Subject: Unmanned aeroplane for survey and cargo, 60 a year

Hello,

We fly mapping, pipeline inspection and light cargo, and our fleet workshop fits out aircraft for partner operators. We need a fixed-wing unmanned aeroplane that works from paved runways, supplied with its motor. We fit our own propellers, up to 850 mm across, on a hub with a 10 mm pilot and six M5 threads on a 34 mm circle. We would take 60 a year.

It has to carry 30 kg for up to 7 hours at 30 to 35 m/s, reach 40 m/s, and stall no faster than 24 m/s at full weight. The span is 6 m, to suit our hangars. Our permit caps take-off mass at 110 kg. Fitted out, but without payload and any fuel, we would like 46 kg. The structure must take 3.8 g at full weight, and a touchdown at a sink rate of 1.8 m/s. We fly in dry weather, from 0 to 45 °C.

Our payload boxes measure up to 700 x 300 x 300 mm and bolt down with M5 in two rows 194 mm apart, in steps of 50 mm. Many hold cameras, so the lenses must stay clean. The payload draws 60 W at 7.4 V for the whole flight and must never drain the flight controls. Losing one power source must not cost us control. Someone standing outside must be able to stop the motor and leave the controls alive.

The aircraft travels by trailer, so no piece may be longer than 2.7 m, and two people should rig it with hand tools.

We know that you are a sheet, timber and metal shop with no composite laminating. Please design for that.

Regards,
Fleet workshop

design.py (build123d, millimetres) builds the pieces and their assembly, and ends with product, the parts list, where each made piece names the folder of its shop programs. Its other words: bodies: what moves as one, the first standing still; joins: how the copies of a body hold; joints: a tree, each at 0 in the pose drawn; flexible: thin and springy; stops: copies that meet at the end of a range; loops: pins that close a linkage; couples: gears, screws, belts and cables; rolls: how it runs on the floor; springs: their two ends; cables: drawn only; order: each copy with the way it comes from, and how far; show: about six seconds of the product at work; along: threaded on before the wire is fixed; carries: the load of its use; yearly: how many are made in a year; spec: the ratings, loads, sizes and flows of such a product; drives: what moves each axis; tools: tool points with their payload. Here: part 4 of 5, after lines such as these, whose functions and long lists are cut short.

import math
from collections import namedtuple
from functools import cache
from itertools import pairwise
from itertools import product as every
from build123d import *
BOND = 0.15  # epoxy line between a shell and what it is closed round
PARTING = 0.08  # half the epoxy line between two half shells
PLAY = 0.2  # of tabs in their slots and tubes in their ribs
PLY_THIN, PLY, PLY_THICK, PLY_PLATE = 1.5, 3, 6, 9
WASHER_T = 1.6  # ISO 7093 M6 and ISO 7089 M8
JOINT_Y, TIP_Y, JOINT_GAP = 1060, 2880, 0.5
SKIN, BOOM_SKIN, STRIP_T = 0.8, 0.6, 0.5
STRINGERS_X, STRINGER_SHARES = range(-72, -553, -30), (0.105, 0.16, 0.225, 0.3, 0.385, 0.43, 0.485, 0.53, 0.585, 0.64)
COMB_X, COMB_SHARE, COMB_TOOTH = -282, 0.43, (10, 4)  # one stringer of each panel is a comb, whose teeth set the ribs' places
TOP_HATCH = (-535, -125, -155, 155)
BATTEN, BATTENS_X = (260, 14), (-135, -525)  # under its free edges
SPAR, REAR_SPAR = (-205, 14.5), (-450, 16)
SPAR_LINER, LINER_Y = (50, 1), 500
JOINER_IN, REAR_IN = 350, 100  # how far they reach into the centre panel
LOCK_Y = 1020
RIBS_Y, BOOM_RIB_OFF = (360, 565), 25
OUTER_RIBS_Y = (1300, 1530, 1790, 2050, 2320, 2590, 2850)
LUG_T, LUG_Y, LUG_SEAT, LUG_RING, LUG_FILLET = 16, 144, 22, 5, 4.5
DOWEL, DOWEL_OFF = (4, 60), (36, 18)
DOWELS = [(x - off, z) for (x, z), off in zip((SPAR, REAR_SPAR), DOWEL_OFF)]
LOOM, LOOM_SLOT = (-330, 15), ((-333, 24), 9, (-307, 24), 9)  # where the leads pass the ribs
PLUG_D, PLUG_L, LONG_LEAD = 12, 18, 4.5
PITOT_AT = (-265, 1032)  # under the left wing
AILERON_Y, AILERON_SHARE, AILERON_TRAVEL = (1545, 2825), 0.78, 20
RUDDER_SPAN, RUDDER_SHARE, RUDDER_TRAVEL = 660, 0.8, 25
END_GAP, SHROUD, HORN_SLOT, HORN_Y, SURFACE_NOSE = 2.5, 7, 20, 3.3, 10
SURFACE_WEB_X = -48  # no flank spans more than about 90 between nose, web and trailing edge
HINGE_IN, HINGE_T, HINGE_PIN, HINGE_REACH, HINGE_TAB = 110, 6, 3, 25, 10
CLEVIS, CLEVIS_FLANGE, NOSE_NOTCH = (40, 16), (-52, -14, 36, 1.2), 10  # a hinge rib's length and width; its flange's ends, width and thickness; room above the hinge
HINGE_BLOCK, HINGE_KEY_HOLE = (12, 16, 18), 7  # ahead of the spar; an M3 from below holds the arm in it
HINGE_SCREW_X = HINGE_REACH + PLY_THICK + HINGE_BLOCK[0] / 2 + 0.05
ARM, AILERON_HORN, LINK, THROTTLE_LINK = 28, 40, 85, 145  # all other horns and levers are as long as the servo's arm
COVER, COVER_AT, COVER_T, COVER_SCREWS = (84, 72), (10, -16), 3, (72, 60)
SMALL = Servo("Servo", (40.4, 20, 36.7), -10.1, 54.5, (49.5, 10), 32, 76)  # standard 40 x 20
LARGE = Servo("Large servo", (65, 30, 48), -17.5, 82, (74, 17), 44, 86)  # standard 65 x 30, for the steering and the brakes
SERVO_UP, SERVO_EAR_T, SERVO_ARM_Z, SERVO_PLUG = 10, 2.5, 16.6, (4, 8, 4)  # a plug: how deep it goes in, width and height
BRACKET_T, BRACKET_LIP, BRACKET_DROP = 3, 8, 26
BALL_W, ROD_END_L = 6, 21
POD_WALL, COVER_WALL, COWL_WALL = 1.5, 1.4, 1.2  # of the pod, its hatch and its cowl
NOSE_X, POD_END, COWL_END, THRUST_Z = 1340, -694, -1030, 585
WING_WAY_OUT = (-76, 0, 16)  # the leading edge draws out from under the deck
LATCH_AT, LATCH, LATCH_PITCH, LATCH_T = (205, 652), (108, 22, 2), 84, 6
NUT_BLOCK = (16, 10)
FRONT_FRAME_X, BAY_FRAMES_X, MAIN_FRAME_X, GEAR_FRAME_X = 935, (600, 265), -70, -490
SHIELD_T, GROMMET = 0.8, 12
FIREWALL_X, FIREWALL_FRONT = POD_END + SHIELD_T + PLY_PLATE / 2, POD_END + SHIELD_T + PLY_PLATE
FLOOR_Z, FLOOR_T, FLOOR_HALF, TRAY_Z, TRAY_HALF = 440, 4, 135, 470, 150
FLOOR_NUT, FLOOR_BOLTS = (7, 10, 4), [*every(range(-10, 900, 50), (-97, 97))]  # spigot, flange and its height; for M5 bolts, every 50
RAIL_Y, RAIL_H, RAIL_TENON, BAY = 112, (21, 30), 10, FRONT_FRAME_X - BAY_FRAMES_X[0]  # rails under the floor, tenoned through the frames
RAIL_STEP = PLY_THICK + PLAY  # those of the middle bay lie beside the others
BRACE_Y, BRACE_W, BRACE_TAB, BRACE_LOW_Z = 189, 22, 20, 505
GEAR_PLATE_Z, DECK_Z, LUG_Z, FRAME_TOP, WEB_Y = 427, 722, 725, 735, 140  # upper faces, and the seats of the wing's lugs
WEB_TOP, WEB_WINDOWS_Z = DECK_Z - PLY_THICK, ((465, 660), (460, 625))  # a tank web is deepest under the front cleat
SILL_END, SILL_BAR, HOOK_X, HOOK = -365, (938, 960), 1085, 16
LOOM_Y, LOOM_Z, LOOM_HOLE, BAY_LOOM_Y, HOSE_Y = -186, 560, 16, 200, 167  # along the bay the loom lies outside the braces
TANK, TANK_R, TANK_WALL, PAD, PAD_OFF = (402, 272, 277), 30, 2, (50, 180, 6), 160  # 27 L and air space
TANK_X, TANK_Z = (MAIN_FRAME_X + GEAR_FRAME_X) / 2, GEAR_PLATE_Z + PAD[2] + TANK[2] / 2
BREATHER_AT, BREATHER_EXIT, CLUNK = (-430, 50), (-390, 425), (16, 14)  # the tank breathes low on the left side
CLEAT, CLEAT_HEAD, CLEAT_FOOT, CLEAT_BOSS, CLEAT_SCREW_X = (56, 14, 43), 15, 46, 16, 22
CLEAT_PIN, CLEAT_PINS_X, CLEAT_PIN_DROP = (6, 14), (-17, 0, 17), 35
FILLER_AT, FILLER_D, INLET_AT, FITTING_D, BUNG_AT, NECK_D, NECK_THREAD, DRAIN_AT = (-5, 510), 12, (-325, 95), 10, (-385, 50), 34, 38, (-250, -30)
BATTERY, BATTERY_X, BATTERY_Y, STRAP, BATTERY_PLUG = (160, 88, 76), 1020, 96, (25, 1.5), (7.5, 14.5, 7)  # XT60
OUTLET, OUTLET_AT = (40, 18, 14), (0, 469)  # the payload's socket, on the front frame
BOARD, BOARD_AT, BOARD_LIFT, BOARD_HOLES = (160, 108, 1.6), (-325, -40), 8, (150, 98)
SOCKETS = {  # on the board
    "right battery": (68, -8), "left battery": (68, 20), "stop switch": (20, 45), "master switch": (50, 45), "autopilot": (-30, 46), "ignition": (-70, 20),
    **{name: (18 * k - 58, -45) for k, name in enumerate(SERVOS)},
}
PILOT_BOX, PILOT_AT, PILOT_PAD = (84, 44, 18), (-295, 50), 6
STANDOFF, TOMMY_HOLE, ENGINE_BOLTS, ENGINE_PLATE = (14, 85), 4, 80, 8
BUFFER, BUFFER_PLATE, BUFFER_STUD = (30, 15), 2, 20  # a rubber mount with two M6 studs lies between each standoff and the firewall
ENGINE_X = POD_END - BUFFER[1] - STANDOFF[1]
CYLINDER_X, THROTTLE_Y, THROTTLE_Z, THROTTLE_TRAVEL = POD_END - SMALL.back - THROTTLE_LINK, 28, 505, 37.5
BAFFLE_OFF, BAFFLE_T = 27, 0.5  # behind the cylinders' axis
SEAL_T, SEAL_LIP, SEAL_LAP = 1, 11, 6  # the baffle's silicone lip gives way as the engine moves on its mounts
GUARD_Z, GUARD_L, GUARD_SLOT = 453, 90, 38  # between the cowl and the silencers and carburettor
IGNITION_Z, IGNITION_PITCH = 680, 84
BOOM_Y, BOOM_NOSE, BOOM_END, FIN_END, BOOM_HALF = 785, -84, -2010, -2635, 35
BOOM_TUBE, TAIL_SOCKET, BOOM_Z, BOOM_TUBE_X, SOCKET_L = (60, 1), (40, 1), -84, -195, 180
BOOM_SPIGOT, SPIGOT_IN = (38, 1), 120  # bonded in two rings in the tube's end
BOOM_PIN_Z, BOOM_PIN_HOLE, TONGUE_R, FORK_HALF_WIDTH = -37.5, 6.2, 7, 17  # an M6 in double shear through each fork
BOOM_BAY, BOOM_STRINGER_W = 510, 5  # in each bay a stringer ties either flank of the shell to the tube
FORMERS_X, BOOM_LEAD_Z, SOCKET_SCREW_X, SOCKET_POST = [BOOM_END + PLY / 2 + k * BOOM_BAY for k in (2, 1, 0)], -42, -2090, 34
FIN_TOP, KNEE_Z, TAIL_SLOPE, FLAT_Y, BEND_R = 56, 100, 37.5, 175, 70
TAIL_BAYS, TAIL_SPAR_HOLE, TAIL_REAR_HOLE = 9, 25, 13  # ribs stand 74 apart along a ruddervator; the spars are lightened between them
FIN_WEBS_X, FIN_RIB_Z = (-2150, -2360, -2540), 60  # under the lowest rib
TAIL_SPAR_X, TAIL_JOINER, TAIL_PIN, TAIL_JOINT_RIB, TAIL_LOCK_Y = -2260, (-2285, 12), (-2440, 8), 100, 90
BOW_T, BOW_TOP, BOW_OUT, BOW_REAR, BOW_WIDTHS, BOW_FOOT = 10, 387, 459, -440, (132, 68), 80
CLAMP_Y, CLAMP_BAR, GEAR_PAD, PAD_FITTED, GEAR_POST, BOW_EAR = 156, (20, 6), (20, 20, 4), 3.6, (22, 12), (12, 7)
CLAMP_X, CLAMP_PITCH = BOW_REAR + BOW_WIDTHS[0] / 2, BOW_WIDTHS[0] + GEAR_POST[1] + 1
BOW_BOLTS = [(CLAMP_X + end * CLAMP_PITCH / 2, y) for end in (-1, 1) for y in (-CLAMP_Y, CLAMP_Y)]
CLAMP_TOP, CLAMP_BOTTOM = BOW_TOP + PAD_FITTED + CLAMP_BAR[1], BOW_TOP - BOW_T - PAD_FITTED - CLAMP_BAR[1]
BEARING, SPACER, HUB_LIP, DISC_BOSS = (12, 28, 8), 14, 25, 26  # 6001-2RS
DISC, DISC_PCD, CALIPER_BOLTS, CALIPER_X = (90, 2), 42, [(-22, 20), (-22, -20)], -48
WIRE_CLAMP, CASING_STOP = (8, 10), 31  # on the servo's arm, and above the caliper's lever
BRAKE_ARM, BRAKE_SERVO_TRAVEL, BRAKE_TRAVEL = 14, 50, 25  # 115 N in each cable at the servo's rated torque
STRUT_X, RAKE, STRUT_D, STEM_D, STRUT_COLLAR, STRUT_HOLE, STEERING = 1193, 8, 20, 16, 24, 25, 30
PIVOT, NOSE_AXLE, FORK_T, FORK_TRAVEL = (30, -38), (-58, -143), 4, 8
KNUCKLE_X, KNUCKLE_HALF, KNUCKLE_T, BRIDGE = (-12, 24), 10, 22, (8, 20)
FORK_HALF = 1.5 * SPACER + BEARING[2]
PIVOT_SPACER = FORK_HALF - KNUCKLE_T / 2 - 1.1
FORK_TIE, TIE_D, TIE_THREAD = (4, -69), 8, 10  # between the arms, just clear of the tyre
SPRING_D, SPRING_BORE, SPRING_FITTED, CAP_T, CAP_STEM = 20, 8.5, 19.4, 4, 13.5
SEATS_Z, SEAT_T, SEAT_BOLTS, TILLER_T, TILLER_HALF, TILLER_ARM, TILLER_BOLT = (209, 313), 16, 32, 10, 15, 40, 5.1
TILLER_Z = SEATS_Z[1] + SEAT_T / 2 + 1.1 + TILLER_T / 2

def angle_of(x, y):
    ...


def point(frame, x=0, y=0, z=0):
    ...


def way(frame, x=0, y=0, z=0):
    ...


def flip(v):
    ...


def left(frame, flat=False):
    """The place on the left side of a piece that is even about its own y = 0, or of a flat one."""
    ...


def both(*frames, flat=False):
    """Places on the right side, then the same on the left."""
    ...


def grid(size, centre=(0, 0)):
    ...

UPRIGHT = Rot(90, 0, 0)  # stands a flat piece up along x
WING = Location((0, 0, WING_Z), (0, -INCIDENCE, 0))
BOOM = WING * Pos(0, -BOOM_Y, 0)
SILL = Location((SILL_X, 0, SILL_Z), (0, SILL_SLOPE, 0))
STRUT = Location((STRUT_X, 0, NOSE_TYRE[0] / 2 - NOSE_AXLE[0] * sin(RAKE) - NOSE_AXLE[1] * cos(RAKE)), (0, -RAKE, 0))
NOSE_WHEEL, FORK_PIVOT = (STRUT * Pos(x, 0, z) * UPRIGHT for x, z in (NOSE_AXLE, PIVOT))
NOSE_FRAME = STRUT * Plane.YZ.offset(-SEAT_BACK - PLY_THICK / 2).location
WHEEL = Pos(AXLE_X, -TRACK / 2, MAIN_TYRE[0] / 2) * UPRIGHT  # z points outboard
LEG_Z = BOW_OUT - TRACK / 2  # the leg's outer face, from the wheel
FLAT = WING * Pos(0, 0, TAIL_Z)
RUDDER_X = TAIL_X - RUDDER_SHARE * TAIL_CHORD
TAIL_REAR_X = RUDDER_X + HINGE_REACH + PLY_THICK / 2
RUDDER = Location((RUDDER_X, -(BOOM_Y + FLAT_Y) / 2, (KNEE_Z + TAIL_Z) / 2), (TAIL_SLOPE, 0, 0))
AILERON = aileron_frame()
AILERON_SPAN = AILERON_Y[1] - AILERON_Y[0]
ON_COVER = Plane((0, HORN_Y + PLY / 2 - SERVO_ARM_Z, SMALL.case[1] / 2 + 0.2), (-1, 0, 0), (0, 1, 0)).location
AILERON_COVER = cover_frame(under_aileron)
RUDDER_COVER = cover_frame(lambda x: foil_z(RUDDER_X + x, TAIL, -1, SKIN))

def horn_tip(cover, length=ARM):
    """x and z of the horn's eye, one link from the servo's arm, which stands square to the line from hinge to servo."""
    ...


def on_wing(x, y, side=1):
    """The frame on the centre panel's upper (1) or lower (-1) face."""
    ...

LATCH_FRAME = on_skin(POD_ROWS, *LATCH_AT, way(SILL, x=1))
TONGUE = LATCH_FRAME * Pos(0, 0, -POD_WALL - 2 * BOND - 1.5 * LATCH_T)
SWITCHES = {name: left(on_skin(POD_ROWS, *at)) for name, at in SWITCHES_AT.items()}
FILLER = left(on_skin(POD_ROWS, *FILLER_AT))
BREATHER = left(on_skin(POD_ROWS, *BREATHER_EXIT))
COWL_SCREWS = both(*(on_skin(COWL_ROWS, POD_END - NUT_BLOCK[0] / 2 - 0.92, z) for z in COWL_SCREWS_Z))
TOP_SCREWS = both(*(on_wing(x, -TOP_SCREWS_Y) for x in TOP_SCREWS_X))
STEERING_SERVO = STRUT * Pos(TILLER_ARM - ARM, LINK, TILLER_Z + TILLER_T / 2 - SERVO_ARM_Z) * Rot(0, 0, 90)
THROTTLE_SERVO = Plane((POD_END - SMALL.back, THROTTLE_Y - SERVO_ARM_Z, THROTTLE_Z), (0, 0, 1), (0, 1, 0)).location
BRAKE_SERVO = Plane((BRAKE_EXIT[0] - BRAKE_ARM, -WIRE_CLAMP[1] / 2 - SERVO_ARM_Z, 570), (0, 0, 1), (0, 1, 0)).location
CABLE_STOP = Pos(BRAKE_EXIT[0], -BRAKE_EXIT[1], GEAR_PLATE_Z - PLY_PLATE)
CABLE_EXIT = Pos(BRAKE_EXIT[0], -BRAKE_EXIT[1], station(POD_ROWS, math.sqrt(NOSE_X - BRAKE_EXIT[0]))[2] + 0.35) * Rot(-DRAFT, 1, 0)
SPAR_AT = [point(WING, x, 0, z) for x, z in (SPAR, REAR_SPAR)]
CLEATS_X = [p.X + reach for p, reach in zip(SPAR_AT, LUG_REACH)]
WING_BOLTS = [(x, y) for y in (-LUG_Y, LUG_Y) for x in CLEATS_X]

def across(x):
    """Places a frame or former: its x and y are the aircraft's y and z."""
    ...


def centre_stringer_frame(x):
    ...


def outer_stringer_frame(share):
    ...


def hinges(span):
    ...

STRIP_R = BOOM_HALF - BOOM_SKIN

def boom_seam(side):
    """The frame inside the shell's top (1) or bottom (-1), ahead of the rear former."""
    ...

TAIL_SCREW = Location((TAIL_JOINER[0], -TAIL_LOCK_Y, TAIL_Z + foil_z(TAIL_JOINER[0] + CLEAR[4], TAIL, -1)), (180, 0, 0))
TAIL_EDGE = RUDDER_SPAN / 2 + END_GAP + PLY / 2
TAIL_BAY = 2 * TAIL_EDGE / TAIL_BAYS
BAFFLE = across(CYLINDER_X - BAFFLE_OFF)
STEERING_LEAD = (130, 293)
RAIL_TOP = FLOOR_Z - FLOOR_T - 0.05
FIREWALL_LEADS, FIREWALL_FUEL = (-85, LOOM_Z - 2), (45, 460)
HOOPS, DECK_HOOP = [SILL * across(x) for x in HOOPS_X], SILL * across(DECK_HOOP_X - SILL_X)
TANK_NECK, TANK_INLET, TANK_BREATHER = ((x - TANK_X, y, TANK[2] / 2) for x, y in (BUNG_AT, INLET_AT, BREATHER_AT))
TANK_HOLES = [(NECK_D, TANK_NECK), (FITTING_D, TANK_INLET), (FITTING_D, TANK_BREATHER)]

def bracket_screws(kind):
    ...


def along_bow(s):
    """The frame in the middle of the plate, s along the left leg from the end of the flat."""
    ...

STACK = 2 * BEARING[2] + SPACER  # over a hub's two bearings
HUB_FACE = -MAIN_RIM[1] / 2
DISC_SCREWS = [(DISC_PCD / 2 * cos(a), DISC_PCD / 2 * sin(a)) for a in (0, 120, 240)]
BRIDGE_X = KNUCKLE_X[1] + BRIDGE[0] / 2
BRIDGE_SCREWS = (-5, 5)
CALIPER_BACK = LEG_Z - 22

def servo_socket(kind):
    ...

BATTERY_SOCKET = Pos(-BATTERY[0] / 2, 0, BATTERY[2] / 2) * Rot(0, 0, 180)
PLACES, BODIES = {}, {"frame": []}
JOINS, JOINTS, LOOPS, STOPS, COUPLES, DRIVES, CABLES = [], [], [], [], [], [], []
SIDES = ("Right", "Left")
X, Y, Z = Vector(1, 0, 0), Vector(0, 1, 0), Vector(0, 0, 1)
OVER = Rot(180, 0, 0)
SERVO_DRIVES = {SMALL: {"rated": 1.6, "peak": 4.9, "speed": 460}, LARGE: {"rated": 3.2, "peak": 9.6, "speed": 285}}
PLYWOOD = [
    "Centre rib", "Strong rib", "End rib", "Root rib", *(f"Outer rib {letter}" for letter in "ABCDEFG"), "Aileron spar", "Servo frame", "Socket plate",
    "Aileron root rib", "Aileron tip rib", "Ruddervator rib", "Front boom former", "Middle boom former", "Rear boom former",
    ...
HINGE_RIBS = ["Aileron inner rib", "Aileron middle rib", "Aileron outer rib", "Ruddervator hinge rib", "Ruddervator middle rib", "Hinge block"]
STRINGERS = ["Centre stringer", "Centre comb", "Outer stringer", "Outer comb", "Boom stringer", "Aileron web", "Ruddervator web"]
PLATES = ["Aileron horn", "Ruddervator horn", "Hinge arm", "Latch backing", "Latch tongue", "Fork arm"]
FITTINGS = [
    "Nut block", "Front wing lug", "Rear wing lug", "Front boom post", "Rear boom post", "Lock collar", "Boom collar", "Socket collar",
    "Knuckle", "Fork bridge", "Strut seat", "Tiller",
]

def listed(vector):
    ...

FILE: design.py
class Group:
    """What is put together on one bench. Places are given for the right side; a left group mirrors them."""

    def __init__(self, name, side="Right", steps=None):
        self.name, self.side, self.steps = name, side, [] if steps is None else steps

    def on(self, side):
        return Group(self.name, side, self.steps)

    def vector(self, v):
        return listed(Vector(v) if self.side == "Right" else flip(Vector(v)))

    def put(self, piece, place, way_in=Z * 30, glue=(), press=(), body="frame"):
        """Fits one copy and returns its name. The way in is in the piece's own frame; without one it comes with the copy before."""
        places = PLACES.setdefault(piece, [])
        places.append(place if self.side == "Right" else left(place, piece in [*PLYWOOD, *STRINGERS, *PLATES, *FITTINGS, *HINGE_RIBS, "Tail lock block"]))
        name = f"{piece}-{len(places)}"
        if way_in is None:
            self.steps[-1]["put"].append(name)
        else:
            self.steps.append({"put": [name], "from": self.vector(way(place, *way_in.normalized())), "travel": round(way_in.length)})
        JOINS.extend([*([name, other, "glue"] for other in glue), *([name, other, "press"] for other in press)])
        if body != "frame":
            BODIES.setdefault(body, []).append(name)
        return name

    def take(self, group, *path):
        self.steps += [{"group": group.name, "steps": group.steps}, {"put": [f"@{group.name}"], "path": [self.vector(move) for move in path]}]

    def hinge(self, name, frame, on="frame", travel=None, **words):
        """The body of that name turns about the frame's z."""
        limits = {"range": [-travel, travel]} if travel else {}
        axis = way(frame, z=1 if self.side == "Right" or not travel else -1)
        JOINTS.append({"name": name, "type": "hinge", "on": on, "moves": name, "at": self.vector(point(frame)), "axis": self.vector(axis), **limits, **words})

    def cable(self, d, *corners, finish="black rubber", ends=("frame", "frame")):
        """A lead along straight runs, with a bend at each corner."""
        corners, through = [Vector(p) for p in corners], []
        for k, (a, b) in enumerate(pairwise(corners)):
            run, bend = (b - a).normalized(), min(5 * d, (b - a).length / 2)
            start, end = a + run * bend * (k > 0), b - run * bend * (k < len(corners) - 2)
            through += [["frame", self.vector(p), self.vector(run)] for p in ([start, end] if (end - start).length > 1 else [start])]
        through[0][0], through[-1][0] = ends
        CABLES.append({"d": d, "finish": finish, "through": through})


def fit_servo(group, name, place, arm, screw, way_in=Z * 40, ratio=1, kind=SMALL):
    """A servo with its arm turned by that angle; returns the output's frame."""
    output = place * Rot(0, 0, arm)
    parts = [group.put(f"{kind.name} case", place, way_in), group.put(f"{kind.name} output", output, None, body=f"{name} servo")]
    for x, y in grid(kind.holes, (kind.mid, 0)):
        group.put(screw, place * Pos(x, y, SERVO_EAR_T), Z * 12)
    group.put("Servo plug", place * servo_socket(kind), X * 10, press=parts[:1])  # it latches, and is pulled by hand
    group.hinge(f"{name} servo", output, travel=BRAKE_SERVO_TRAVEL * (name == "brake"))
    rating = {word: round(value / ratio if word == "speed" else value * ratio, 1) for word, value in SERVO_DRIVES[kind].items()}
    DRIVES.append({"joint": name if name != "brake" else "brake servo", "by": parts, **rating})
    return output


def servo_lead(place, kind=SMALL):
    """The back of a servo's plug."""
    return place * servo_socket(kind) * Pos(SERVO_PLUG[0] + 1, 0)


def fit_bracket(group, name, place, arm, wall, kind=SMALL, ratio=1):
    group.put(f"{kind.name} bracket", place, Y * -30)
    for x, z in bracket_screws(kind):
        group.put("Button screw M4x16" if wall == PLY_THICK else "Button screw M4x20", place * Pos(x, kind.back + wall, z) * Rot(-90, 0, 0))
        group.put("Lock nut M4", place * Pos(x, kind.back - BRACKET_T, z) * UPRIGHT, Z * 15)
    return fit_servo(group, name, place, arm, "Cap screw M3x6", Z * 50, ratio, kind)


def fit_link(group, name, output, lever_eye, nuts=False):
    """The push rod from a servo's arm to a lever's eye."""
    near = output * Pos(ARM, 0, SERVO_ARM_Z + BALL_W / 2)
    x, y, _ = point(near.inverse(), *lever_eye)
    length, body = round(math.hypot(x, y)), f"{name} link"
    near *= Rot(0, 0, angle_of(x, y))
    far = near * Pos(length, 0, 0) * Rot(0, 0, 180)
    link = Group(body, group.side)
    link.put("Push rod" if length == LINK else "Throttle rod", near * Pos(ROD_END_L - 8.5, 0, 0) * Rot(0, -90, 0), body=body)
    for eye, arm in ((near, f"{name} servo"), (far, name)):
        link.put("Jam nut M3", eye * Plane.YZ.offset(ROD_END_L).location, Z * -15, body=body)
        link.put("Rod end", eye, X * -15, body=body)
        link.put("Rod end ball", eye, None, body=arm)
    group.take(link, way(output, z=8))
    for eye, arm in ((near, f"{name} servo"), (far, name)):
        group.put("Cap screw M3x14" if nuts else "Cap screw M3x10", eye * Pos(0, 0, BALL_W / 2), Z * 15, body=arm)
        if nuts:
            group.put("Lock nut M3", eye * Pos(0, 0, -BALL_W / 2 - PLY) * OVER, Z * 8, body=arm)
    group.hinge(body, near, f"{name} servo")
    LOOPS.append({"between": [body, name], "at": group.vector(point(far)), "axis": group.vector(way(far, z=1))})


def fit_bearing(group, place, hub, body, axle, end=-1):
    group.put("Bearing outer ring", place, Z * 45 * end, press=[hub], body=body)
    group.put("Bearing inner ring", place, None, body=axle)


def wheel(name, side, kind, place, start, axle):
    group = Group(name, side)
    hub = group.put(f"{kind} hub", place, body=name)
    fit_bearing(group, place * Pos(0, 0, start + STACK - BEARING[2]), hub, name, axle, -1 if kind == "Main" else 1)
    if kind == "Main":
        group.put("Hub spacer", place * Pos(0, 0, start + BEARING[2]), Z * -45, body=name)
    group.put("Axle spacer", place * Pos(0, 0, start + BEARING[2]), Z * -45, body=axle)
    fit_bearing(group, place * Pos(0, 0, start), hub, name, axle)
    group.put(f"{kind} tyre", place, Z * 70, [hub], body=name)
    group.hinge(name, place, axle)
    return group


CLUNK_AT = Vector(*BUNG_AT, TANK_Z - TANK[2] / 2 + TANK_WALL + 1)
FEED, FILL, VENT = (Vector(*at, TANK_Z + TANK[2] / 2 + 32) for at in (BUNG_AT, INLET_AT, BREATHER_AT))  # the barbs on the tank's top


def fit_tank(pod):
    """It goes into the finished pod from above, and the deck is screwed down over it."""
    deck, tank, centre = Group("deck"), Group("tank"), Pos(TANK_X, 0, TANK_Z)
    vessel = tank.put("Tank", centre)
    for d, at in TANK_HOLES:
        JOINS.append([tank.put("Tank neck" if d == NECK_D else "Tank fitting", centre * Pos(at)), vessel, "weld"])  # spin-welded
    tank.put("Fuel clunk", Pos(CLUNK_AT), Z * (TANK[2] + 40))
    tank.put("Tank bung", centre * Pos(TANK_NECK))
    pod.take(tank, Z * 400)
    top = deck.put("Wing deck", Pos(0, 0, DECK_Z - PLY_THICK / 2))
    for x in (TANK_X + PAD[0] / 2, TANK_X + PAD_OFF):
        deck.put("Tank pad", Pos(x, 0, WEB_TOP - PAD[2] / 2), Z * -20, [top])
    pod.take(deck, Z * 120)
    for x, y in WING_BOLTS:
        pod.put("Large washer", Pos(x + CLEAT_SCREW_X, y, DECK_Z))
        pod.put("Button screw M6x16", Pos(x + CLEAT_SCREW_X, y, DECK_Z + WASHER_T))


def pod_frames(pod):
    """The plywood box that takes the tank, and the frames ahead of it and behind it; returns what the shells are bonded to."""
    plate = pod.put("Gear plate", Pos(0, 0, GEAR_PLATE_Z - PLY_PLATE / 2))
    for x, y in BOW_BOLTS:
        pod.put("Gear hardpoint", Pos(x, y, GEAR_PLATE_Z) * OVER, Z * -20, [plate])
    webs = [pod.on(side).put("Tank web", Pos(0, -WEB_Y, 0) * UPRIGHT, Y * 20, [plate]) for side in SIDES]
    for x in (TANK_X - PAD_OFF, TANK_X + PAD_OFF):
        pod.put("Tank pad", Pos(x, 0, GEAR_PLATE_Z + PAD[2] / 2), glue=[plate])
    frames = []
    for name, x, end in (("Main frame", MAIN_FRAME_X, 1), ("Gear frame", GEAR_FRAME_X, -1)):
        wall = Group(name.lower())
        frames.append(wall.put(name, across(x), glue=[plate, *webs]))
        wall.put("Tank pad", across(x - end * (PLY_THICK + PAD[2]) / 2) * Pos(0, TANK_Z + 10), Z * -20 * end, frames[-1:])
        if end < 0:
            output = fit_bracket(wall, "brake", BRAKE_SERVO, 90, PLY_THICK, LARGE)
            wall.put("Wire clamp", output * Pos(BRAKE_ARM, 0, SERVO_ARM_Z), body="brake servo")
        pod.take(wall, X * 50 * end)
    for half in map(pod.on, SIDES):
        half.put("Cable stop", CABLE_STOP, Z * -20)
        half.put("Jam nut M6", CABLE_STOP * Pos(0, 0, PLY_PLATE))
    struts = [pod.on(side).put("Engine web", Pos(0, -WEB_Y, 0) * UPRIGHT, X * -20, frames[1:]) for side in SIDES]
    wall = Group("firewall")
    frames.append(wall.put("Firewall", across(FIREWALL_X), glue=struts))
    fit_firewall(wall, wall.put("Heat shield", across(POD_END + SHIELD_T / 2), Z * -20, frames[-1:]))
    pod.take(wall, X * -40)

    ahead, rails, braces = [], [], []
    for k, (bay, name) in enumerate((("Rear", "Rear bay frame"), ("Middle", "Front bay frame"), ("Front", "Front frame"))):
        behind = ahead[-1:] or frames[:1]
        for half in map(pod.on, SIDES):
            rails.append(half.put("Floor rail", Pos(MAIN_FRAME_X + (k + 0.5) * BAY, k % 2 * RAIL_STEP - RAIL_Y, RAIL_TOP) * UPRIGHT, X * 20, behind))
            braces.append(half.put(f"{bay} brace", Pos(0, -BRACE_Y) * UPRIGHT, X * 20, behind))
        floor = [pod.put("Payload floor", Pos(0, 0, FLOOR_Z - FLOOR_T / 2), X * 20, [frames[0], *ahead, *rails])] if bay == "Front" else []
        ahead.append(pod.put(name, across(MAIN_FRAME_X + (k + 1) * BAY), glue=[*rails[-2:], *braces[-2:], *floor]))
    for x, y in FLOOR_BOLTS:
        pod.put("Floor nut", Pos(x, y, FLOOR_Z - FLOOR_T), Z * -20, ["Payload floor-1"])
    tray = pod.put("Battery tray", Pos(0, 0, TRAY_Z - FLOOR_T / 2), X * 20, ahead[-1:])
    wall = Group("nose frame")
    ahead.append(wall.put("Nose frame", NOSE_FRAME, glue=[tray]))
    for z, turn in zip(SEATS_Z, (OVER, Rot())):
        seat = wall.put("Strut seat", STRUT * Pos(0, 0, z), X * 20)
        wall.put("Strut bush", STRUT * Pos(0, 0, z) * turn * Pos(0, 0, SEAT_T / 2), press=[seat])
        for y in (-SEAT_BOLTS / 2, SEAT_BOLTS / 2):
            wall.put("Button screw M5x16", NOSE_FRAME * Pos(y, z, -PLY_THICK / 2) * OVER)
    fit_bracket(wall, "steering", STEERING_SERVO, -90, PLY_THICK, LARGE, TILLER_ARM / ARM)
    pod.take(wall, X * 20)
    sill = pod.put("Sill", SILL * Pos(0, 0, -PLY_THICK / 2), X * 140, [frames[0], *webs, *ahead, *braces])
    for (side, web), x in every(zip(SIDES, webs), CLEATS_X):
        place = Pos(x, 0, WEB_TOP) * Rot(0, 0, 180 * (side == "Left")) * Pos(0, -LUG_Y) * UPRIGHT
        cleat = pod.put("Deck cleat", place, Y * 50, [web] + [sill] * (x == CLEATS_X[0]))
        for pin in CLEAT_PINS_X:
            pod.on(side).put("Cleat pin", Pos(x + pin, PLY_THICK / 2 - WEB_Y, WEB_TOP - CLEAT_PIN_DROP) * UPRIGHT, glue=[web], press=[cleat])
    return [*frames, *ahead, sill, pod.put("Deck hoop", DECK_HOOP, Y * 20, [sill]), pod.put("Keel strip", Pos(), Z * -40, [*frames[:2], *ahead])]


FORE, AFT = Rot(0, 90, 0), Rot(0, -90, 0)
MOUNTS = grid((ENGINE_BOLTS, ENGINE_BOLTS), (0, THRUST_Z))


def fit_firewall(wall, shield):
    for at in COWL_SCREWS:
        wall.put("Nut block", at * Pos(0, 0, -COWL_WALL - BOND - NUT_BLOCK[1] / 2), X * -20, [shield])
    for at in (FIREWALL_LEADS, FIREWALL_FUEL):
        wall.put("Grommet", across(POD_END + SHIELD_T) * Pos(at), Z * -15)
    wall.put("Ignition", Plane((POD_END, 0, IGNITION_Z), Y, -X).location)
    for y in (-IGNITION_PITCH / 2, IGNITION_PITCH / 2):
        wall.put("Button screw M4x20", Pos(FIREWALL_FRONT, y, IGNITION_Z) * FORE)
        wall.put("Lock nut M4", Pos(POD_END - BRACKET_T, y, IGNITION_Z) * AFT)
    fit_bracket(wall, "throttle", THROTTLE_SERVO, 180, PLY_PLATE + SHIELD_T)
    for y, z in MOUNTS:
        seat = Pos(POD_END, y, z) * AFT
        wall.put("Buffer front plate", seat)
        wall.put("Buffer rubber", seat * Pos(0, 0, BUFFER[1] / 2), None)
        wall.put("Buffer rear plate", seat * Pos(0, 0, BUFFER[1]) * OVER, None)
        wall.put("Large washer", Pos(FIREWALL_FRONT, y, z) * FORE)
        wall.put("Lock nut M6", Pos(FIREWALL_FRONT + WASHER_T, y, z) * FORE)
        wall.put("Engine standoff", seat * Pos(0, 0, BUFFER[1] + STANDOFF[1] / 2))


def fit_engine(pod):
    pod.put("Engine", Pos(), X * -60)
    crank, butterfly = Pos(CYLINDER_X, 0, THRUST_Z) * AFT, Plane((CYLINDER_X, 0, THROTTLE_Z), -Z, Y).location
    DRIVES.append({"joint": "crank", "by": ["Engine-1", pod.put("Crankshaft", crank, None, body="crank")], "rated": 19, "peak": 22, "speed": 6 * 6500})
    pod.put("Throttle lever", butterfly, None, body="throttle")
    pod.hinge("crank", crank)
    pod.hinge("throttle", butterfly, travel=THROTTLE_TRAVEL)
    for y, z in MOUNTS:
        pod.put("Cap screw M6x20", Pos(ENGINE_X - ENGINE_PLATE, y, z) * AFT)
    fit_link(pod, "throttle", THROTTLE_SERVO * Rot(0, 0, 180), point(butterfly, ARM))


BATTERY_AT, PAYLOAD_PACK = (Pos(BATTERY_X, y, TRAY_Z) for y in (-BATTERY_Y, 0))
OUTLET_FRAME = Plane((FRONT_FRAME_X - PLY_THICK / 2 - 0.05, *OUTLET_AT), -Y, -X).location


def fit_batteries(pod):
    pod.put("Payload outlet", OUTLET_FRAME, glue=["Front frame-1"])
    for place in (*both(BATTERY_AT), PAYLOAD_PACK):
        battery, strap = pod.put("Battery", place, Z * 200), pod.put("Battery strap", place)
        pod.steps[-1] = {"put": [strap], "in_place": "tied"}
        JOINS.extend([strap, other, "tie"] for other in (battery, "Battery tray-1"))  # closed by hook and loop
        pod.put("Battery plug", place * BATTERY_SOCKET, X * 20, press=[battery])  # its contacts grip, and it is pulled by hand


def fit_avionics(pod):
    board = Pos(*BOARD_AT, DECK_Z)
    for x, y in grid(BOARD_HOLES):
        pod.put("Board spacer", board * Pos(x, y), Z * 120)
    pod.put("Power board", board * Pos(0, 0, BOARD_LIFT), Z * 120)
    for x, y in grid(BOARD_HOLES):
        pod.put("Tapping screw 2.9x16", board * Pos(x, y, BOARD_LIFT + BOARD[2]))
    pad = pod.put("Autopilot pad", Pos(*PILOT_AT, DECK_Z + PILOT_PAD / 2), glue=["Wing deck-1"])
    pod.put("Autopilot", Pos(*PILOT_AT, DECK_Z + PILOT_PAD), Z * 120, [pad])  # by tape that peels off


def fit_pod_shell(pod, frames):
    half = Group(f"{pod.side.lower()} pod shell", pod.side)
    wall = half.put(f"{pod.side} pod shell", Pos(), glue=frames + ["Right pod shell-1"] * (pod.side == "Left"))
    half.put("Latch backing", LATCH_FRAME * Pos(0, 0, -POD_WALL - BOND - LATCH_T / 2), Z * -20, [wall])
    half.put("Latch plate", LATCH_FRAME * Pos(0, 0, LATCH[2] / 2))
    for x in (-LATCH_PITCH / 2, LATCH_PITCH / 2):
        half.put("Button screw M4x10", LATCH_FRAME * Pos(x, 0, LATCH[2]))
    if pod.side == "Left":
        for name, at in SWITCHES.items():
            half.on("Right").put(f"{name} switch", at * Pos(0, 0, -POD_WALL - BOND), Z * -30)
            half.on("Right").put("Switch nut", at)
        half.on("Right").put("Filler", FILLER)
        half.on("Right").put("Filler nut", FILLER * Pos(0, 0, -POD_WALL - PLAY) * OVER)
        half.on("Right").put("Breather nipple", BREATHER * Pos(0, 0, 2 * BOND), glue=[wall])
    pod.take(half, Y * -260)


def fit_bow(pod):
    bow = Group("gear bow")
    bow.put("Gear bow", Pos())
    for half, (name, z, up) in every(map(bow.on, SIDES), (("upper", CLAMP_TOP, 1), ("lower", CLAMP_BOTTOM, -1))):
        clamp, at = Group(f"{half.side.lower()} {name} clamp", half.side), Pos(CLAMP_X, -CLAMP_Y, z - up * CLAMP_BAR[1] / 2)
        bar = clamp.put("Gear clamp", at)
        for end in (-1, 1):
            clamp.put("Gear pad", at * Pos(end * (BOW_WIDTHS[0] - GEAR_PAD[0] - 1) / 2, 0, -up * (CLAMP_BAR[1] + GEAR_PAD[2]) / 2), Z * -20 * up, [bar])
        half.take(clamp, Z * 20 * up)
    for x, y in BOW_BOLTS:
        bow.put("Gear post", Pos(x, y, GEAR_PLATE_Z - PLY_PLATE) * OVER, Z * -40)
    pod.take(bow, Z * -40)
    for x, y in BOW_BOLTS:
        pod.put("Washer M8", Pos(x, y, CLAMP_BOTTOM) * OVER)
        pod.put("Cap screw M8x65", Pos(x, y, CLAMP_BOTTOM - WASHER_T) * OVER, Z * 70)


def fit_main_wheel(pod):
    side = pod.side.lower()
    pod.put("Main axle", WHEEL, Z * 40)
    pod.put("Lock nut M12", WHEEL * Pos(0, 0, LEG_Z - BOW_T) * OVER)
    group = wheel(f"{side} wheel", pod.side, "Main", WHEEL, HUB_FACE, "frame")
    brake = Group(f"{side} brake", pod.side)
    brake.put("Brake disc", WHEEL * Pos(0, 0, HUB_FACE - DISC[1] / 2), body=group.name)
    brake.put("Caliper body", WHEEL, X * -40)
    brake.put("Caliper lever", WHEEL, None, body=brake.name)
    group.take(brake, Y * 30)
    for x, y in DISC_SCREWS:
        group.put("Button screw M4x10", WHEEL * Pos(x, y, HUB_FACE - DISC[1]) * OVER, Z * 12, body=group.name)
    pod.take(group, Y * -80)
    pod.put("Washer M8", WHEEL * Pos(0, 0, HUB_FACE + STACK))
    pod.put("Lock nut M8", WHEEL * Pos(0, 0, HUB_FACE + STACK + WASHER_T))
    for x, y in CALIPER_BOLTS:
        pod.put("Button screw M5x16", WHEEL * Pos(x, y, LEG_Z - BOW_T) * OVER)
    pod.hinge(brake.name, WHEEL * Pos(CALIPER_X, 0, CALIPER_BACK), travel=BRAKE_TRAVEL)
    COUPLES.append({"follows": brake.name, "drive": "brake servo", "ratio": BRAKE_ARM / ARM, "cable": True})
    eye = point(WHEEL, CALIPER_X - ARM, 0, CALIPER_BACK - 2)
    behind = [flip(point(along_bow(s), BOW_REAR - (26 if s < 0 else 4))) for s in (-60, -5, 45, 110, 180, 250, 300)]
    # The casing reaches from the ferrule in the gear plate's tongue, through the belly, to the caliper's adjuster; its 1.5 wire is drawn as thick beyond them
    pod.cable(4, point(BRAKE_SERVO, -WIRE_CLAMP[0] / 2, BRAKE_ARM, SERVO_ARM_Z + 3), point(CABLE_STOP, z=50), point(CABLE_EXIT) - Z * 36, *behind, eye + Z * (CASING_STOP + 27), eye, finish="white plastic", ends=("brake servo", brake.name))


def fit_nose_gear(pod):
    side = STRUT * UPRIGHT
    leg = Group("nose leg")
    leg.put("Nose strut", STRUT, body="steering")
    knuckle = leg.put("Knuckle", side, Y * -40, body="steering")
    leg.put("Cap screw M5x70", STRUT * Pos(KNUCKLE_X[0], 0, 0) * Rot(0, -90, 0), Z * 100, body="steering")
    for turn in (Rot(), OVER):
        leg.put("Fork bush", FORK_PIVOT * turn * Pos(0, 0, KNUCKLE_T / 2), press=[knuckle], body="steering")
    bridge = leg.put("Fork bridge", side * Pos(BRIDGE_X, 0), X * 50, body="fork")
    seat = STRUT * Pos(BRIDGE_X + BRIDGE[0] / 2, 0, 0) * Rot(0, 90, 0)
    leg.put("Fork spring", seat, Z * 40, body="steering")
    cap = leg.put("Spring cap", seat * Pos(0, 0, SPRING_FITTED) * OVER, Z * -40, body="steering")
    leg.put("Spring cap nut", seat * Pos(0, 0, SPRING_FITTED + CAP_T), body="steering")  # it locks the cap at the spring's set length
    nose = wheel("nose wheel", "Right", "Nose", NOSE_WHEEL, -STACK / 2, "fork")
    for group, axis, spacer, length in ((leg, FORK_PIVOT, "Pivot spacer", PIVOT_SPACER), (nose, NOSE_WHEEL, "Axle spacer", SPACER)):
        group.put("Fork spindle", axis, Z * 70, body="fork")
        for turn in (Rot(), OVER):
            group.put(spacer, axis * turn * Pos(0, 0, FORK_HALF - length), body="fork")
    for end, turn in ((1, Rot()), (-1, OVER)):
        leg.put("Fork arm", side * Pos(0, 0, end * (FORK_HALF + FORK_T / 2)), Z * 20 * end, body="fork")
        if end > 0:
            leg.take(nose, Y * 70)
            leg.put("Fork tie", side * Pos(FORK_TIE), Z * -20, body="fork")
        for screw, at in (*(("M6x16", at) for at in (PIVOT, NOSE_AXLE)), ("M4x12", FORK_TIE), *(("M4x12", (BRIDGE_X, z)) for z in BRIDGE_SCREWS)):
            leg.put(f"Button screw {screw}", side * Pos(at) * turn * Pos(0, 0, FORK_HALF + FORK_T), body="fork")
    pod.take(leg, way(STRUT, z=-200))
    pod.put("Tiller", STRUT * Pos(0, 0, TILLER_Z), Z * 15, body="steering")
    pod.put("Cap screw M5x40", STRUT * Pos(0, -TILLER_HALF, TILLER_Z) * UPRIGHT, Z * 50, body="steering")
    pod.put("Lock nut M5", STRUT * Pos(0, TILLER_HALF, TILLER_Z) * Rot(-90, 0, 0), Z * 11, body="steering")
    pod.hinge("steering", STRUT * Pos(0, 0, SEATS_Z[0]), travel=STEERING)
    pod.hinge("fork", FORK_PIVOT * OVER, "steering", range=[0, FORK_TRAVEL])
    STOPS.extend({"joint": "fork", "at": at, "between": [bridge, other]} for at, other in ((0, knuckle), (FORK_TRAVEL, cap)))
    fit_link(pod, "steering", STEERING_SERVO * Rot(0, 0, -90), point(STRUT, TILLER_ARM))
    return {"copy": "Fork spring-1", "from": ["fork", listed(point(seat))], "to": ["steering", listed(point(seat, z=SPRING_FITTED))]}


def fit_surface(panel, kind, frame, cover, span, travel, horn=ARM):
    """An aileron or a ruddervator with its hinges, servo and push rod; returns where the servo's lead runs."""
    name, side = f"{panel.side.lower()} {kind.lower()}", panel.side
    places = ("root ", "inner ", "middle ", "outer ", "tip ") if kind == "Aileron" else ("", "hinge ", "middle ", "hinge ", "")
    ribs, pivots = [f"{kind} {place}rib" for place in places], [frame * Pos(0, y) * UPRIGHT for y in hinges(span)]
    surface = Group(name, side)
    skin = [surface.put(f"{side} {kind.lower()} skin", frame, body=name)]
    surface.put(f"{kind} web", frame * across(SURFACE_WEB_X), X * (span + 20), skin, body=name)
    for k, at in enumerate(pivots, 1):
        hinge = Group(f"{name} hinge {k}", side)
        rib = hinge.put(ribs[k], at, glue=skin, body=name)
        hinge.put("Hinge pin", at * Pos(0, 0, -CLEVIS[1] / 2), Z * 25, press=[hinge.put("Hinge arm", at, X * 25)])
        if k == 2:
            hinge.put(f"{kind} horn", frame * Pos(0, HORN_Y) * UPRIGHT, Z * -20, [rib, *skin], body=name)
        surface.take(hinge, way(frame, z=-45))
    for rib, end in zip(ribs[::4], (1, -1)):
        surface.put(rib, frame * Pos(0, end * (span - PLY) / 2) * UPRIGHT, Z * -20 * end, skin, body=name)
    panel.take(surface, way(frame, x=-50))
    for at in pivots:
        panel.put("Cap screw M3x10", at * Pos(HINGE_SCREW_X, -HINGE_BLOCK[1] / 2) * UPRIGHT, Z * 30)
    panel.hinge(name, frame * UPRIGHT, travel=travel)
    eye = point(frame * UPRIGHT, *horn_tip(cover, horn))
    unit, cover = Group(f"{name} servo", side), frame * cover
    unit.put(f"{side} servo cover", cover)
    servo = cover * ON_COVER
    x, y, _ = point(servo.inverse() * frame)
    output = fit_servo(unit, name, servo, angle_of(x, y) - 90, "Tapping screw 2.9x9.5", Y * 45, horn / ARM)
    panel.take(unit, way(cover, z=-40))
    for x, y in grid(COVER_SCREWS, COVER_AT):
        panel.put("Tapping screw 2.9x9.5", cover * Pos(x, y, -COVER_T) * OVER, Z * 15)
    fit_link(panel, name, output, eye, nuts=True)
    return [point(servo_lead(servo), x, 0, z) for x, z in ((16, 90 if kind == "Aileron" else -50), (16, 0), (0, 0))]


def fit_hinge_blocks(panel, frame, span, spar):
    for y in hinges(span):
        panel.put("Hinge block", frame * Pos(HINGE_SCREW_X, y) * UPRIGHT, Y * 40, [spar])


def lower_skin(panel, piece, place, cover):
    """A skin with its servo frame."""
    group = Group(piece.lower(), panel.side)
    skin = group.put(piece, place)
    group.put("Servo frame", cover * Pos(*COVER_AT, PLY_THICK / 2), glue=[skin])
    return group, skin


def spanwise(x=0, y=0, z=0):
    """A frame of the right wing, y from the middle, with its z pointing outboard."""
    return WING * Pos(x, -y, z) * UPRIGHT


HOLE_UP = Rot(0, 0, 90)
WING_PLUG = spanwise(LOOM[0], JOINT_Y, LOOM[1])
BOOM_PLUG = BOOM * on_wing(LOOM[0], 0, -1) * OVER
PITOT = WING * on_wing(*PITOT_AT, -1) * OVER
TAIL_PLUG = BOOM * Pos(BOOM_END, 0, BOOM_LEAD_Z) * Rot(0, -90, 0)
ALONG_BOOM = BOOM * Plane((0, 0, BOOM_Z), -Z, -X).location  # z aft, x down


def centre_panel():
    panel = Group("centre panel")
    spars = [panel.put("Centre spar", spanwise(SPAR[0], 0, SPAR[1]))]
    spars.append(panel.put("Centre rear spar", spanwise(REAR_SPAR[0], 0, REAR_SPAR[1]) * HOLE_UP, None))
    panel.put("Spar liner", spanwise(SPAR[0], 0, SPAR[1]), Z * (JOINT_Y + LINER_Y + 20), spars[:1])
    ribs, stringers = [], []
    for half in map(panel.on, SIDES):
        def slide(piece, y):
            ribs.append(half.put(piece, spanwise(y=y), Z * (JOINT_Y + 20 - y), spars))

        def clock(fittings, y):
            for fitting, (x, z) in zip(fittings, DOWELS):
                half.put("Dowel", spanwise(x, y, z), Z * 70, [fitting, ribs[-1]])

        lugs = [half.put(f"{name} wing lug", Pos(at.X, -LUG_Y, at.Z) * UPRIGHT, Z * JOINT_Y, [spar]) for name, at, spar in zip(("Front", "Rear"), SPAR_AT, spars)]
        slide("Strong rib", TOP_HATCH[3])
        JOINS.extend([ribs[-1], lug, "glue"] for lug in lugs)
        for at in TOP_SCREWS[:3]:
            half.put("Nut block", WING * at * Pos(0, 0, -SKIN - BOND - NUT_BLOCK[1] / 2), glue=ribs[-1:])
        slide("Rib doubler", TOP_HATCH[3] + PLY_THICK + BOND)
        clock(lugs, LUG_Y - LUG_T / 2)
        for y in RIBS_Y:
            slide("Centre rib", y)
        slide("Strong rib", BOOM_Y - BOOM_RIB_OFF)
        posts = [half.put(f"{name} boom post", spanwise(x, BOOM_Y, z), Z * 300, [spar]) for name, (x, z), spar in zip(("Front", "Rear"), (SPAR, REAR_SPAR), spars)]
        slide("Strong rib", BOOM_Y + BOOM_RIB_OFF)
        clock(posts, BOOM_Y - DOWEL[1] / 2)
        half.put("Lock collar", spanwise(REAR_SPAR[0], LOCK_Y, REAR_SPAR[1]) * Rot(0, 0, 180), Z * 60, spars[1:])
        slide("End rib", JOINT_Y - JOINT_GAP - PLY_THICK / 2)
        half.put("Loom socket", WING_PLUG, glue=ribs[-1:])
        for x in sorted(STRINGERS_X, key=lambda x: x != COMB_X):
            stringers.append(half.put("Centre comb" if x == COMB_X else "Centre stringer", WING * centre_stringer_frame(x), Y * 20, [ribs[-7], *ribs[-5:-2] * (x == COMB_X), ribs[-2]]))
    strip = panel.put("Centre nose strip", WING, X * 30, [rib for rib in ribs if "doubler" not in rib])
    skin = Group("centre lower skin")
    under = skin.put("Centre lower skin", WING, glue=[*ribs, strip])
    for half, piece, at in ((skin, "Pitot probe", PITOT), *((skin.on(side), "Loom socket", BOOM_PLUG) for side in SIDES)):
        plate = half.put("Socket plate", at * Pos(0, 0, -SKIN - 0.05 - PLY_THICK / 2), Z * -30, [under])
        half.put(piece, at, glue=[plate])
    panel.take(skin, way(WING, z=-80))
    panel.put("Centre upper skin", WING, Z * 80, [*ribs, *stringers, strip, under])
    return panel


def outer_panel(side):
    panel = Group(f"{side.lower()} outer panel", side)
    spars = [panel.put("Outer spar", spanwise(SPAR[0], 0, SPAR[1]))]
    panel.put("Joiner", spanwise(SPAR[0], 0, SPAR[1]), Z * -(JOINER_IN + 20), spars)
    ribs = [panel.put("Root rib", spanwise(y=JOINT_Y + JOINT_GAP + PLY_THICK / 2), Z * -(JOINER_IN + 20), spars)]
    spars.append(panel.put("Incidence tube", spanwise(REAR_SPAR[0], 0, REAR_SPAR[1]) * HOLE_UP, Z * (REAR_IN + 20), ribs))
    panel.put("Loom plug", WING_PLUG, glue=ribs)
    for letter, y in zip("ABCDEF", OUTER_RIBS_Y):
        ribs.append(panel.put(f"Outer rib {letter}", spanwise(y=y), Z * (TIP_Y - y), spars[: 1 + (y < AILERON_Y[0])]))
    hinge = WING * AILERON
    ribs.append(panel.put("Aileron spar", hinge * across(HINGE_REACH + PLY_THICK / 2), Y * 50, ribs[2:]))
    ribs.append(panel.put("Outer rib G", spanwise(y=OUTER_RIBS_Y[-1]), Z * 15, ribs[-1:]))
    fit_hinge_blocks(panel, hinge, AILERON_SPAN, ribs[-2])
    strip = panel.put(f"{side} nose strip", WING, X * 30, [*ribs[:-2], ribs[-1]])
    stringers = [panel.put("Outer comb", WING * outer_stringer_frame(COMB_SHARE), Y * 20, [*ribs[1:7], ribs[-1]])]
    stringers += [panel.put("Outer stringer", WING * outer_stringer_frame(share), Y * 20, ribs[1:5:3]) for share in STRINGER_SHARES if share != COMB_SHARE]
    group, under = lower_skin(panel, f"{side} lower skin", WING, hinge * AILERON_COVER)
    JOINS.extend([under, other, "glue"] for other in (*ribs, strip))
    panel.take(group, way(WING, z=-60))
    over = panel.put(f"{side} upper skin", WING, Z * 80, [*ribs, *stringers, strip, under])
    tip = panel.put(f"{side} tip", WING * Pos(0, -TIP_Y, 0), Y * -30, [over, under])
    panel.put(f"{side} tip tail", WING * Pos(0, -TIP_Y, 0), X * -15, [tip])
    lead = fit_surface(panel, "Aileron", hinge, AILERON_COVER, AILERON_SPAN, AILERON_TRAVEL, AILERON_HORN)
    panel.cable(LONG_LEAD, point(WING_PLUG, z=PLUG_L), point(WING_PLUG, z=OUTER_RIBS_Y[3] - JOINT_Y + 18), *lead)
    return panel

def boom(side):
    """Both booms are alike, with their bolts' heads on the left."""
    group = Group(f"{side.lower()} boom", side)
    spine = [group.put("Boom tube", ALONG_BOOM)]
    for x, _ in (REAR_SPAR, SPAR):
        group.on("Right").put("Boom collar", boom_bolt(side, x) * Pos(0, 0, -FORK_HALF_WIDTH) * AFT * Pos(0, BOOM_PIN_Z - BOOM_Z), Z * (x - BOOM_TUBE_X - 20), spine)
    group.put("Loom plug", BOOM_PLUG, Z * -30, [group.put("Plug saddle", BOOM * Pos(LOOM[0], 0), glue=spine)])
    end = Group(f"{side.lower()} boom spigot", side)
    spigot = end.put("Boom spigot", ALONG_BOOM)
    for x in (BOOM_END + PLY + BOND + PLY_PLATE, BOOM_END + SPIGOT_IN):
        end.put("Spigot ring", ALONG_BOOM * Pos(0, 0, -x), Z * -(SPIGOT_IN + 20), [spigot, *spine])
    group.take(end, way(ALONG_BOOM, z=SPIGOT_IN + 20))
    formers = []
    for name, x, on in zip(("Front", "Middle", "Rear"), FORMERS_X, (*spine, *spine, spigot)):
        formers.append(group.put(f"{name} boom former", BOOM * across(x), Z * (BOOM_END - SOCKET_L - 20 - x), [on]))
    group.put("Loom socket", TAIL_PLUG, glue=formers[-1:])
    formers += [group.put("Boom strip", BOOM * boom_seam(edge), glue=formers[:2]) for edge in (1, -1)]
    for hand, out in zip(SIDES if side == "Right" else SIDES[::-1], (-1, 1)):
        flank = BOOM * Pos(BOOM_BAY / 2, out * (STRIP_R + BOOM_TUBE[0] / 2) / 2, BOOM_Z)
        stringers = [group.put("Boom stringer", flank * Pos(x, 0), Y * 20 * out, spine) for x in FORMERS_X]
        formers.append(group.put(f"{hand} boom shell", BOOM, Y * 50 * out, formers + stringers))
    runs = ((LOOM[0], 0, -48), (LOOM[0] - 40, 0, -48), (REAR_SPAR[0] + 40, -23, -46), (REAR_SPAR[0] - 60, -23, -46), (FORMERS_X[0] + 100, 0, BOOM_LEAD_Z))
    runs = [(x, y if side == "Right" else -y, z) for x, y, z in runs]
    group.cable(LONG_LEAD, point(BOOM_PLUG, z=PLUG_L), *(point(BOOM, *p) for p in runs), point(TAIL_PLUG, z=-PLUG_L))
    return group


def boom_bolt(side, x):
    return WING * Pos(x, FORK_HALF_WIDTH + (BOOM_Y if side == "Left" else -BOOM_Y), BOOM_PIN_Z) * Rot(-90, 0, 0)


def tail_half(side):
    half, hinge = Group(f"{side.lower()} tail", side), WING * RUDDER
    socket = [half.put("Tail socket", ALONG_BOOM)]
    front = half.put("Tail front spar", WING * across(TAIL_SPAR_X), Z * -30, socket)
    webs = [half.put("Front fin web", BOOM * across(FIN_WEBS_X[0]), Z * SOCKET_L, socket)]
    half.put("Socket collar", ALONG_BOOM * Pos(0, 0, -SOCKET_SCREW_X) * Rot(0, 0, 90), Z * -SOCKET_L, socket)
    webs.append(half.put("Fin former", BOOM * across(BOOM_END - JOINT_GAP - PLY_THICK / 2), glue=socket))
    half.put("Loom plug", TAIL_PLUG, Z * -30, webs[-1:])
    slope = [hinge * Pos(-RUDDER_X, k * TAIL_BAY - TAIL_EDGE) * UPRIGHT for k in range(TAIL_BAYS + 1)]
    flat, foot = [FLAT * Pos(0, -y) * UPRIGHT for y in (JOINT_GAP + PLY / 2, TAIL_JOINT_RIB)], BOOM * Pos(0, 0, FIN_RIB_Z)
    ribs = [half.put("Tail rib", at, X * -20, [front]) for at in flat]
    half.put("Tail lock block", FLAT * Pos(TAIL_JOINER[0], -TAIL_LOCK_Y) * UPRIGHT, Y * -50, ribs[-1:])
    ribs += [half.put("Tail light rib", at, X * -20, [front]) for k, at in enumerate([*slope, foot]) if k != TAIL_BAYS // 2]  # the servo lies there
    rear = half.put("Tail rear spar", WING * across(TAIL_REAR_X), Z * -30, ribs)
    noses = [half.put("Tail nose rib", at, X * 20, [front]) for at in (*slope, foot, *flat)]
    ribs += [*noses, *(half.put("Tail end rib", at, X * -20, [rear]) for at in (foot, slope[0], slope[-1], *flat))]
    fit_hinge_blocks(half, hinge, RUDDER_SPAN, rear)
    ribs += [half.put("Tail nose strip", hinge * Pos(-RUDDER_X, 0), X * 30, noses[: TAIL_BAYS + 1 : 3]), front, rear, *webs]
    group, under = lower_skin(half, f"{side} tail bottom", hinge, hinge * RUDDER_COVER)
    JOINS.extend([under, rib, "glue"] for rib in ribs)
    ribs += [group.put(f"{name} fin web", BOOM * across(x), X * -20 + Y * 20, [under]) for name, x in zip(("Middle", "Rear"), FIN_WEBS_X[1:])]
    half.take(group, way(hinge, z=-80))
    half.put(f"{side} tail top", hinge, Z * 80, [*ribs, under])
    lead = fit_surface(half, "Ruddervator", hinge, RUDDER_COVER, RUDDER_SPAN, RUDDER_TRAVEL)
    x = TAIL_PIN[0] + 45
    half.cable(LONG_LEAD, point(TAIL_PLUG, z=PLUG_L), point(BOOM, x, 0, BOOM_LEAD_Z), point(BOOM, x, 0, KNEE_Z), point(hinge, x - RUDDER_X, 12 - TAIL_EDGE / 3), *lead)
    return half


def tail():
    group = Group("tail")
    group.take(tail_half("Right"), Z * 30)
    group.put("Tail joiner", FLAT * Pos(TAIL_JOINER[0], 0) * UPRIGHT, Z * -130)
    group.put("Tail pin", FLAT * Pos(TAIL_PIN[0], 0) * UPRIGHT, Z * -130, ["Tail rib-1", "Tail rib-2"])
    group.take(tail_half("Left"), Y * 130)
    for side in SIDES:
        group.on(side).put("Button screw M4x30", WING * TAIL_SCREW, Z * 40)
    return group


def hatch():
    group = Group("hatch")
    dome = group.put("Hatch", SILL)
    hoops = [group.put(f"{name} hatch hoop", at, Y * -200, [dome]) for name, at in zip(("Rear", "Middle", "Front"), HOOPS)]
    rim = group.put("Hatch rim", SILL * Pos(0, 0, PLY_THICK / 2), Z * -20, [dome, *hoops])
    group.put("Hatch hook", SILL * Pos(HOOK_X, 0) * UPRIGHT, Y * -20, [rim])
    for side in SIDES:
        group.on(side).put("Latch tongue", TONGUE, Y * -20, [rim])
    return group


def cowl():
    group = Group("cowl")
    cover = [group.put("Cowl", Pos())]
    baffle = group.put("Baffle", BAFFLE, Z * 220, cover)
    group.put("Baffle seal", BAFFLE * Pos(0, 0, (BAFFLE_T + SEAL_T) / 2), Z * 220, [baffle])
    group.put("Exhaust guard", Pos(0, 0, GUARD_Z), X * 220, [*cover, baffle])  # both by high-temperature silicone
    group.put("Scoop", Pos(), Z * -40, cover)
    return group


def top_hatch():
    group = Group("top hatch")
    lid = group.put("Top hatch", WING)
    for x in BATTENS_X:
        group.put("Hatch batten", WING * on_wing(x, 0) * Pos(0, 0, -SKIN - PARTING - BATTEN[1] / 2) * across(0), Y * -20, [lid])
    return group


def to_socket(name, height=45):
    """The last two corners of a lead that drops into its plug on the board."""
    plug = Vector(*BOARD_AT, DECK_Z + BOARD_LIFT + BOARD[2]) + Vector(SOCKETS[name])
    return plug + Z * height, plug


def over_deck(name, side, z, x=None, y=0):
    """From the loom's run beside the tank, over the deck's edge, to a plug."""
    top, plug = to_socket(name)
    x, low = x or top.X, DECK_Z + 4
    return (x, side * -LOOM_Y + y, z), (x, side * -LOOM_Y + y, low - 40), (x, side * 172, low), (x, side * 120, low), (x, side * 112, top.Z), top, plug


def along_bay(x, side, z):
    """From x aft along the pod's wall, through the main frame."""
    return (x, side * BAY_LOOM_Y, z), (MAIN_FRAME_X - 40, side * BAY_LOOM_Y, z)


def off_tank(barb, x, z):
    """A hose loops up from its barb, crosses the deck's left edge at x, and drops to z."""
    return barb, barb + Z * 28, (x, 100, barb.Z + 28), (x, 100, DECK_Z + 6), (x, HOSE_Y + 8, DECK_Z + 6), (x, HOSE_Y + 8, DECK_Z - 30), (x, HOSE_Y, z)


def wire_pod(pod):
    for name, side in (("right battery", -1), ("left battery", 1)):
        end = point(Pos(BATTERY_X, side * BATTERY_Y, TRAY_Z) * BATTERY_SOCKET, BATTERY_PLUG[0] + 1)
        run = [end - X * 50, *along_bay(800, side, LOOM_Z + 3), *over_deck(name, side, LOOM_Z + 3)]
        for colour, off in (("red", 2.4), ("black", -2.4)):  # 4 mm2
            pod.cable(4.5, end + Y * side * off, *(Vector(p) + Vector(off, side * off) for p in run), finish=f"{colour} rubber")
    end, top = point(PAYLOAD_PACK * BATTERY_SOCKET, BATTERY_PLUG[0] + 1), point(OUTLET_FRAME, 0, OUTLET[1] / 2, OUTLET[2] - 3)
    for colour, off in (("red", Y * 2.4), ("black", Y * -2.4)):  # 1.5 mm2
        pod.cable(3, end + off, Vector(top.X, 0, end.Z) + off, top + off, finish=f"{colour} rubber")
    lead = servo_lead(STEERING_SERVO, LARGE)
    runs = [point(NOSE_FRAME, *STEERING_LEAD, z) for z in (35, -10)]
    pod.cable(3.5, point(lead), *runs, (BATTERY_X + BATTERY[0] / 2 + 5, 130, LOOM_Z), (BATTERY_X + 50, 130, LOOM_Z), (BATTERY_X - 25, -130, LOOM_Z), (FRONT_FRAME_X, -130, LOOM_Z - 3), *along_bay(800, -1, LOOM_Z - 3), *over_deck("steering", -1, LOOM_Z - 3))
    for (name, at), off in zip(SWITCHES.items(), (1.6, -1.6)):
        run = [Vector(p) + Y * off for p in along_bay(-30, 1, LOOM_Z - 3)]
        pod.cable(3, point(at, z=-POD_WALL - 15), point(at, z=-34), *run, *over_deck(f"{name.lower()} switch", 1, LOOM_Z - 3))
    port = Vector(PILOT_AT[0] + 5, PILOT_AT[1] + PILOT_BOX[1] / 2, DECK_Z + PILOT_PAD + 10)
    pod.cable(3, point(PITOT, z=-12), point(PITOT, z=-42), *(point(WING, LOOM[0] + 10, y, 24) for y in (BOOM_Y + 90, 125)), port + Y * 16, port)
    lead = servo_lead(BRAKE_SERVO, LARGE)
    pod.cable(3.5, point(lead), point(lead, x=25), (-560, -110, LOOM_Z + 30), (-560, LOOM_Y, LOOM_Z + 4.5), *over_deck("brake", -1, LOOM_Z + 4.5, -388))
    lead, y, z = servo_lead(THROTTLE_SERVO), FIREWALL_LEADS[0], LOOM_Z
    pod.cable(3.5, point(lead), point(lead, x=50), (POD_END - 32, y, z), (-600, y, z), (-600, LOOM_Y, z), *over_deck("throttle", -1, z, -378))
    box, z = Vector(POD_END - 14, 0, IGNITION_Z - 22), z - 4
    pod.cable(3.5, (box.X, -33, IGNITION_Z), (box.X, y, IGNITION_Z), (POD_END - 50, y, z + 50), (POD_END - 50, y, z), (-610, y, z), (-610, LOOM_Y, z), *over_deck("ignition", -1, z, -368), finish="red rubber")
    pod.cable(3, box, box - Z * 45, (ENGINE_X + 30, 0, THRUST_Z + 28), (ENGINE_X, 0, THRUST_Z + 28))
    port = Vector(PILOT_AT[0] - PILOT_BOX[0] / 2, PILOT_AT[1] - 10, DECK_Z + PILOT_PAD + 10)
    pod.cable(4, port, port - X * 20, port - X * 20 + Z * 36, *to_socket("autopilot"), finish="grey plastic")
    inlet, (y, z) = Vector(CYLINDER_X + 20, 0, THROTTLE_Z - 14), FIREWALL_FUEL
    pod.cable(7, *off_tank(FEED, -375, 625), (GEAR_FRAME_X - 50, HOSE_Y, 625), (-590, 100, 540), (POD_END + 60, y, z), (POD_END - 70, y, z), (POD_END - 120, 0, z), inlet + X * 25, inlet, finish="yellow plastic")
    pod.cable(6, FEED - Z * 24, CLUNK_AT + Z * CLUNK[1], finish="yellow plastic")
    pod.cable(6, FILL - Z * 44, (*INLET_AT, CLUNK_AT.Z + 1), finish="yellow plastic")  # the dip tube: stiff nylon, pushed on before its fitting is welded in
    x, z = FILLER_AT
    pod.cable(7, *off_tank(FILL, -360, z), (x - 50, HOSE_Y, z), (x - 50, 105, z), (x, 105, z), point(FILLER, z=-26), finish="yellow plastic")
    pod.cable(6, *off_tank(VENT, -385, THRUST_Z), point(BREATHER, z=-40) + Z * 60, point(BREATHER, z=-40), point(BREATHER, z=-14), finish="yellow plastic")
    for half in map(pod.on, SIDES):
        coil, plug = Vector(POD_END - 24, -20, IGNITION_Z), Vector(CYLINDER_X + 9, -150, THRUST_Z)
        half.cable(7, coil, coil - X * 35, plug + X * 70, plug, finish="steel")
        sign = 1 if half.side == "Right" else -1
        for kind, x, end in (("aileron", LOOM[0] + 20, [point(WING_PLUG, z=-z) for z in (90, PLUG_L)]), ("ruddervator", LOOM[0], [point(BOOM_PLUG, z=-z) for z in (46, PLUG_L)])):
            start = [(p.X, sign * p.Y, p.Z) for p in to_socket(f"{half.side.lower()} {kind}", 58)[::-1]]
            half.cable(LONG_LEAD, *start, point(WING, x, -140, 28), point(WING, x, 45 - BOOM_Y, 24), *([point(WING, x, -45 - BOOM_Y, 24)] * (kind == "aileron")), *end)


plane = Group("aircraft")
bonded = pod_frames(plane)
fork_spring = fit_nose_gear(plane)
for side in SIDES:
    fit_pod_shell(plane.on(side), bonded)
fit_tank(plane)
fit_engine(plane)
fit_bow(plane)
for side in SIDES:
    fit_main_wheel(plane.on(side))
plane.take(centre_panel(), WING_WAY_OUT, Z * 120)
for x, y in WING_BOLTS:
    plane.put("Cap screw M8x35", Pos(x, y, LUG_Z + LUG_SEAT), Z * 120)
for half in map(plane.on, SIDES):
    half.take(boom(half.side), way(BOOM_PLUG, z=40))
    for x, _ in (SPAR, REAR_SPAR):
        plane.put("Cap screw M6x35", boom_bolt(half.side, x), Z * 60)
plane.take(tail(), way(WING, x=-SOCKET_L - 20))
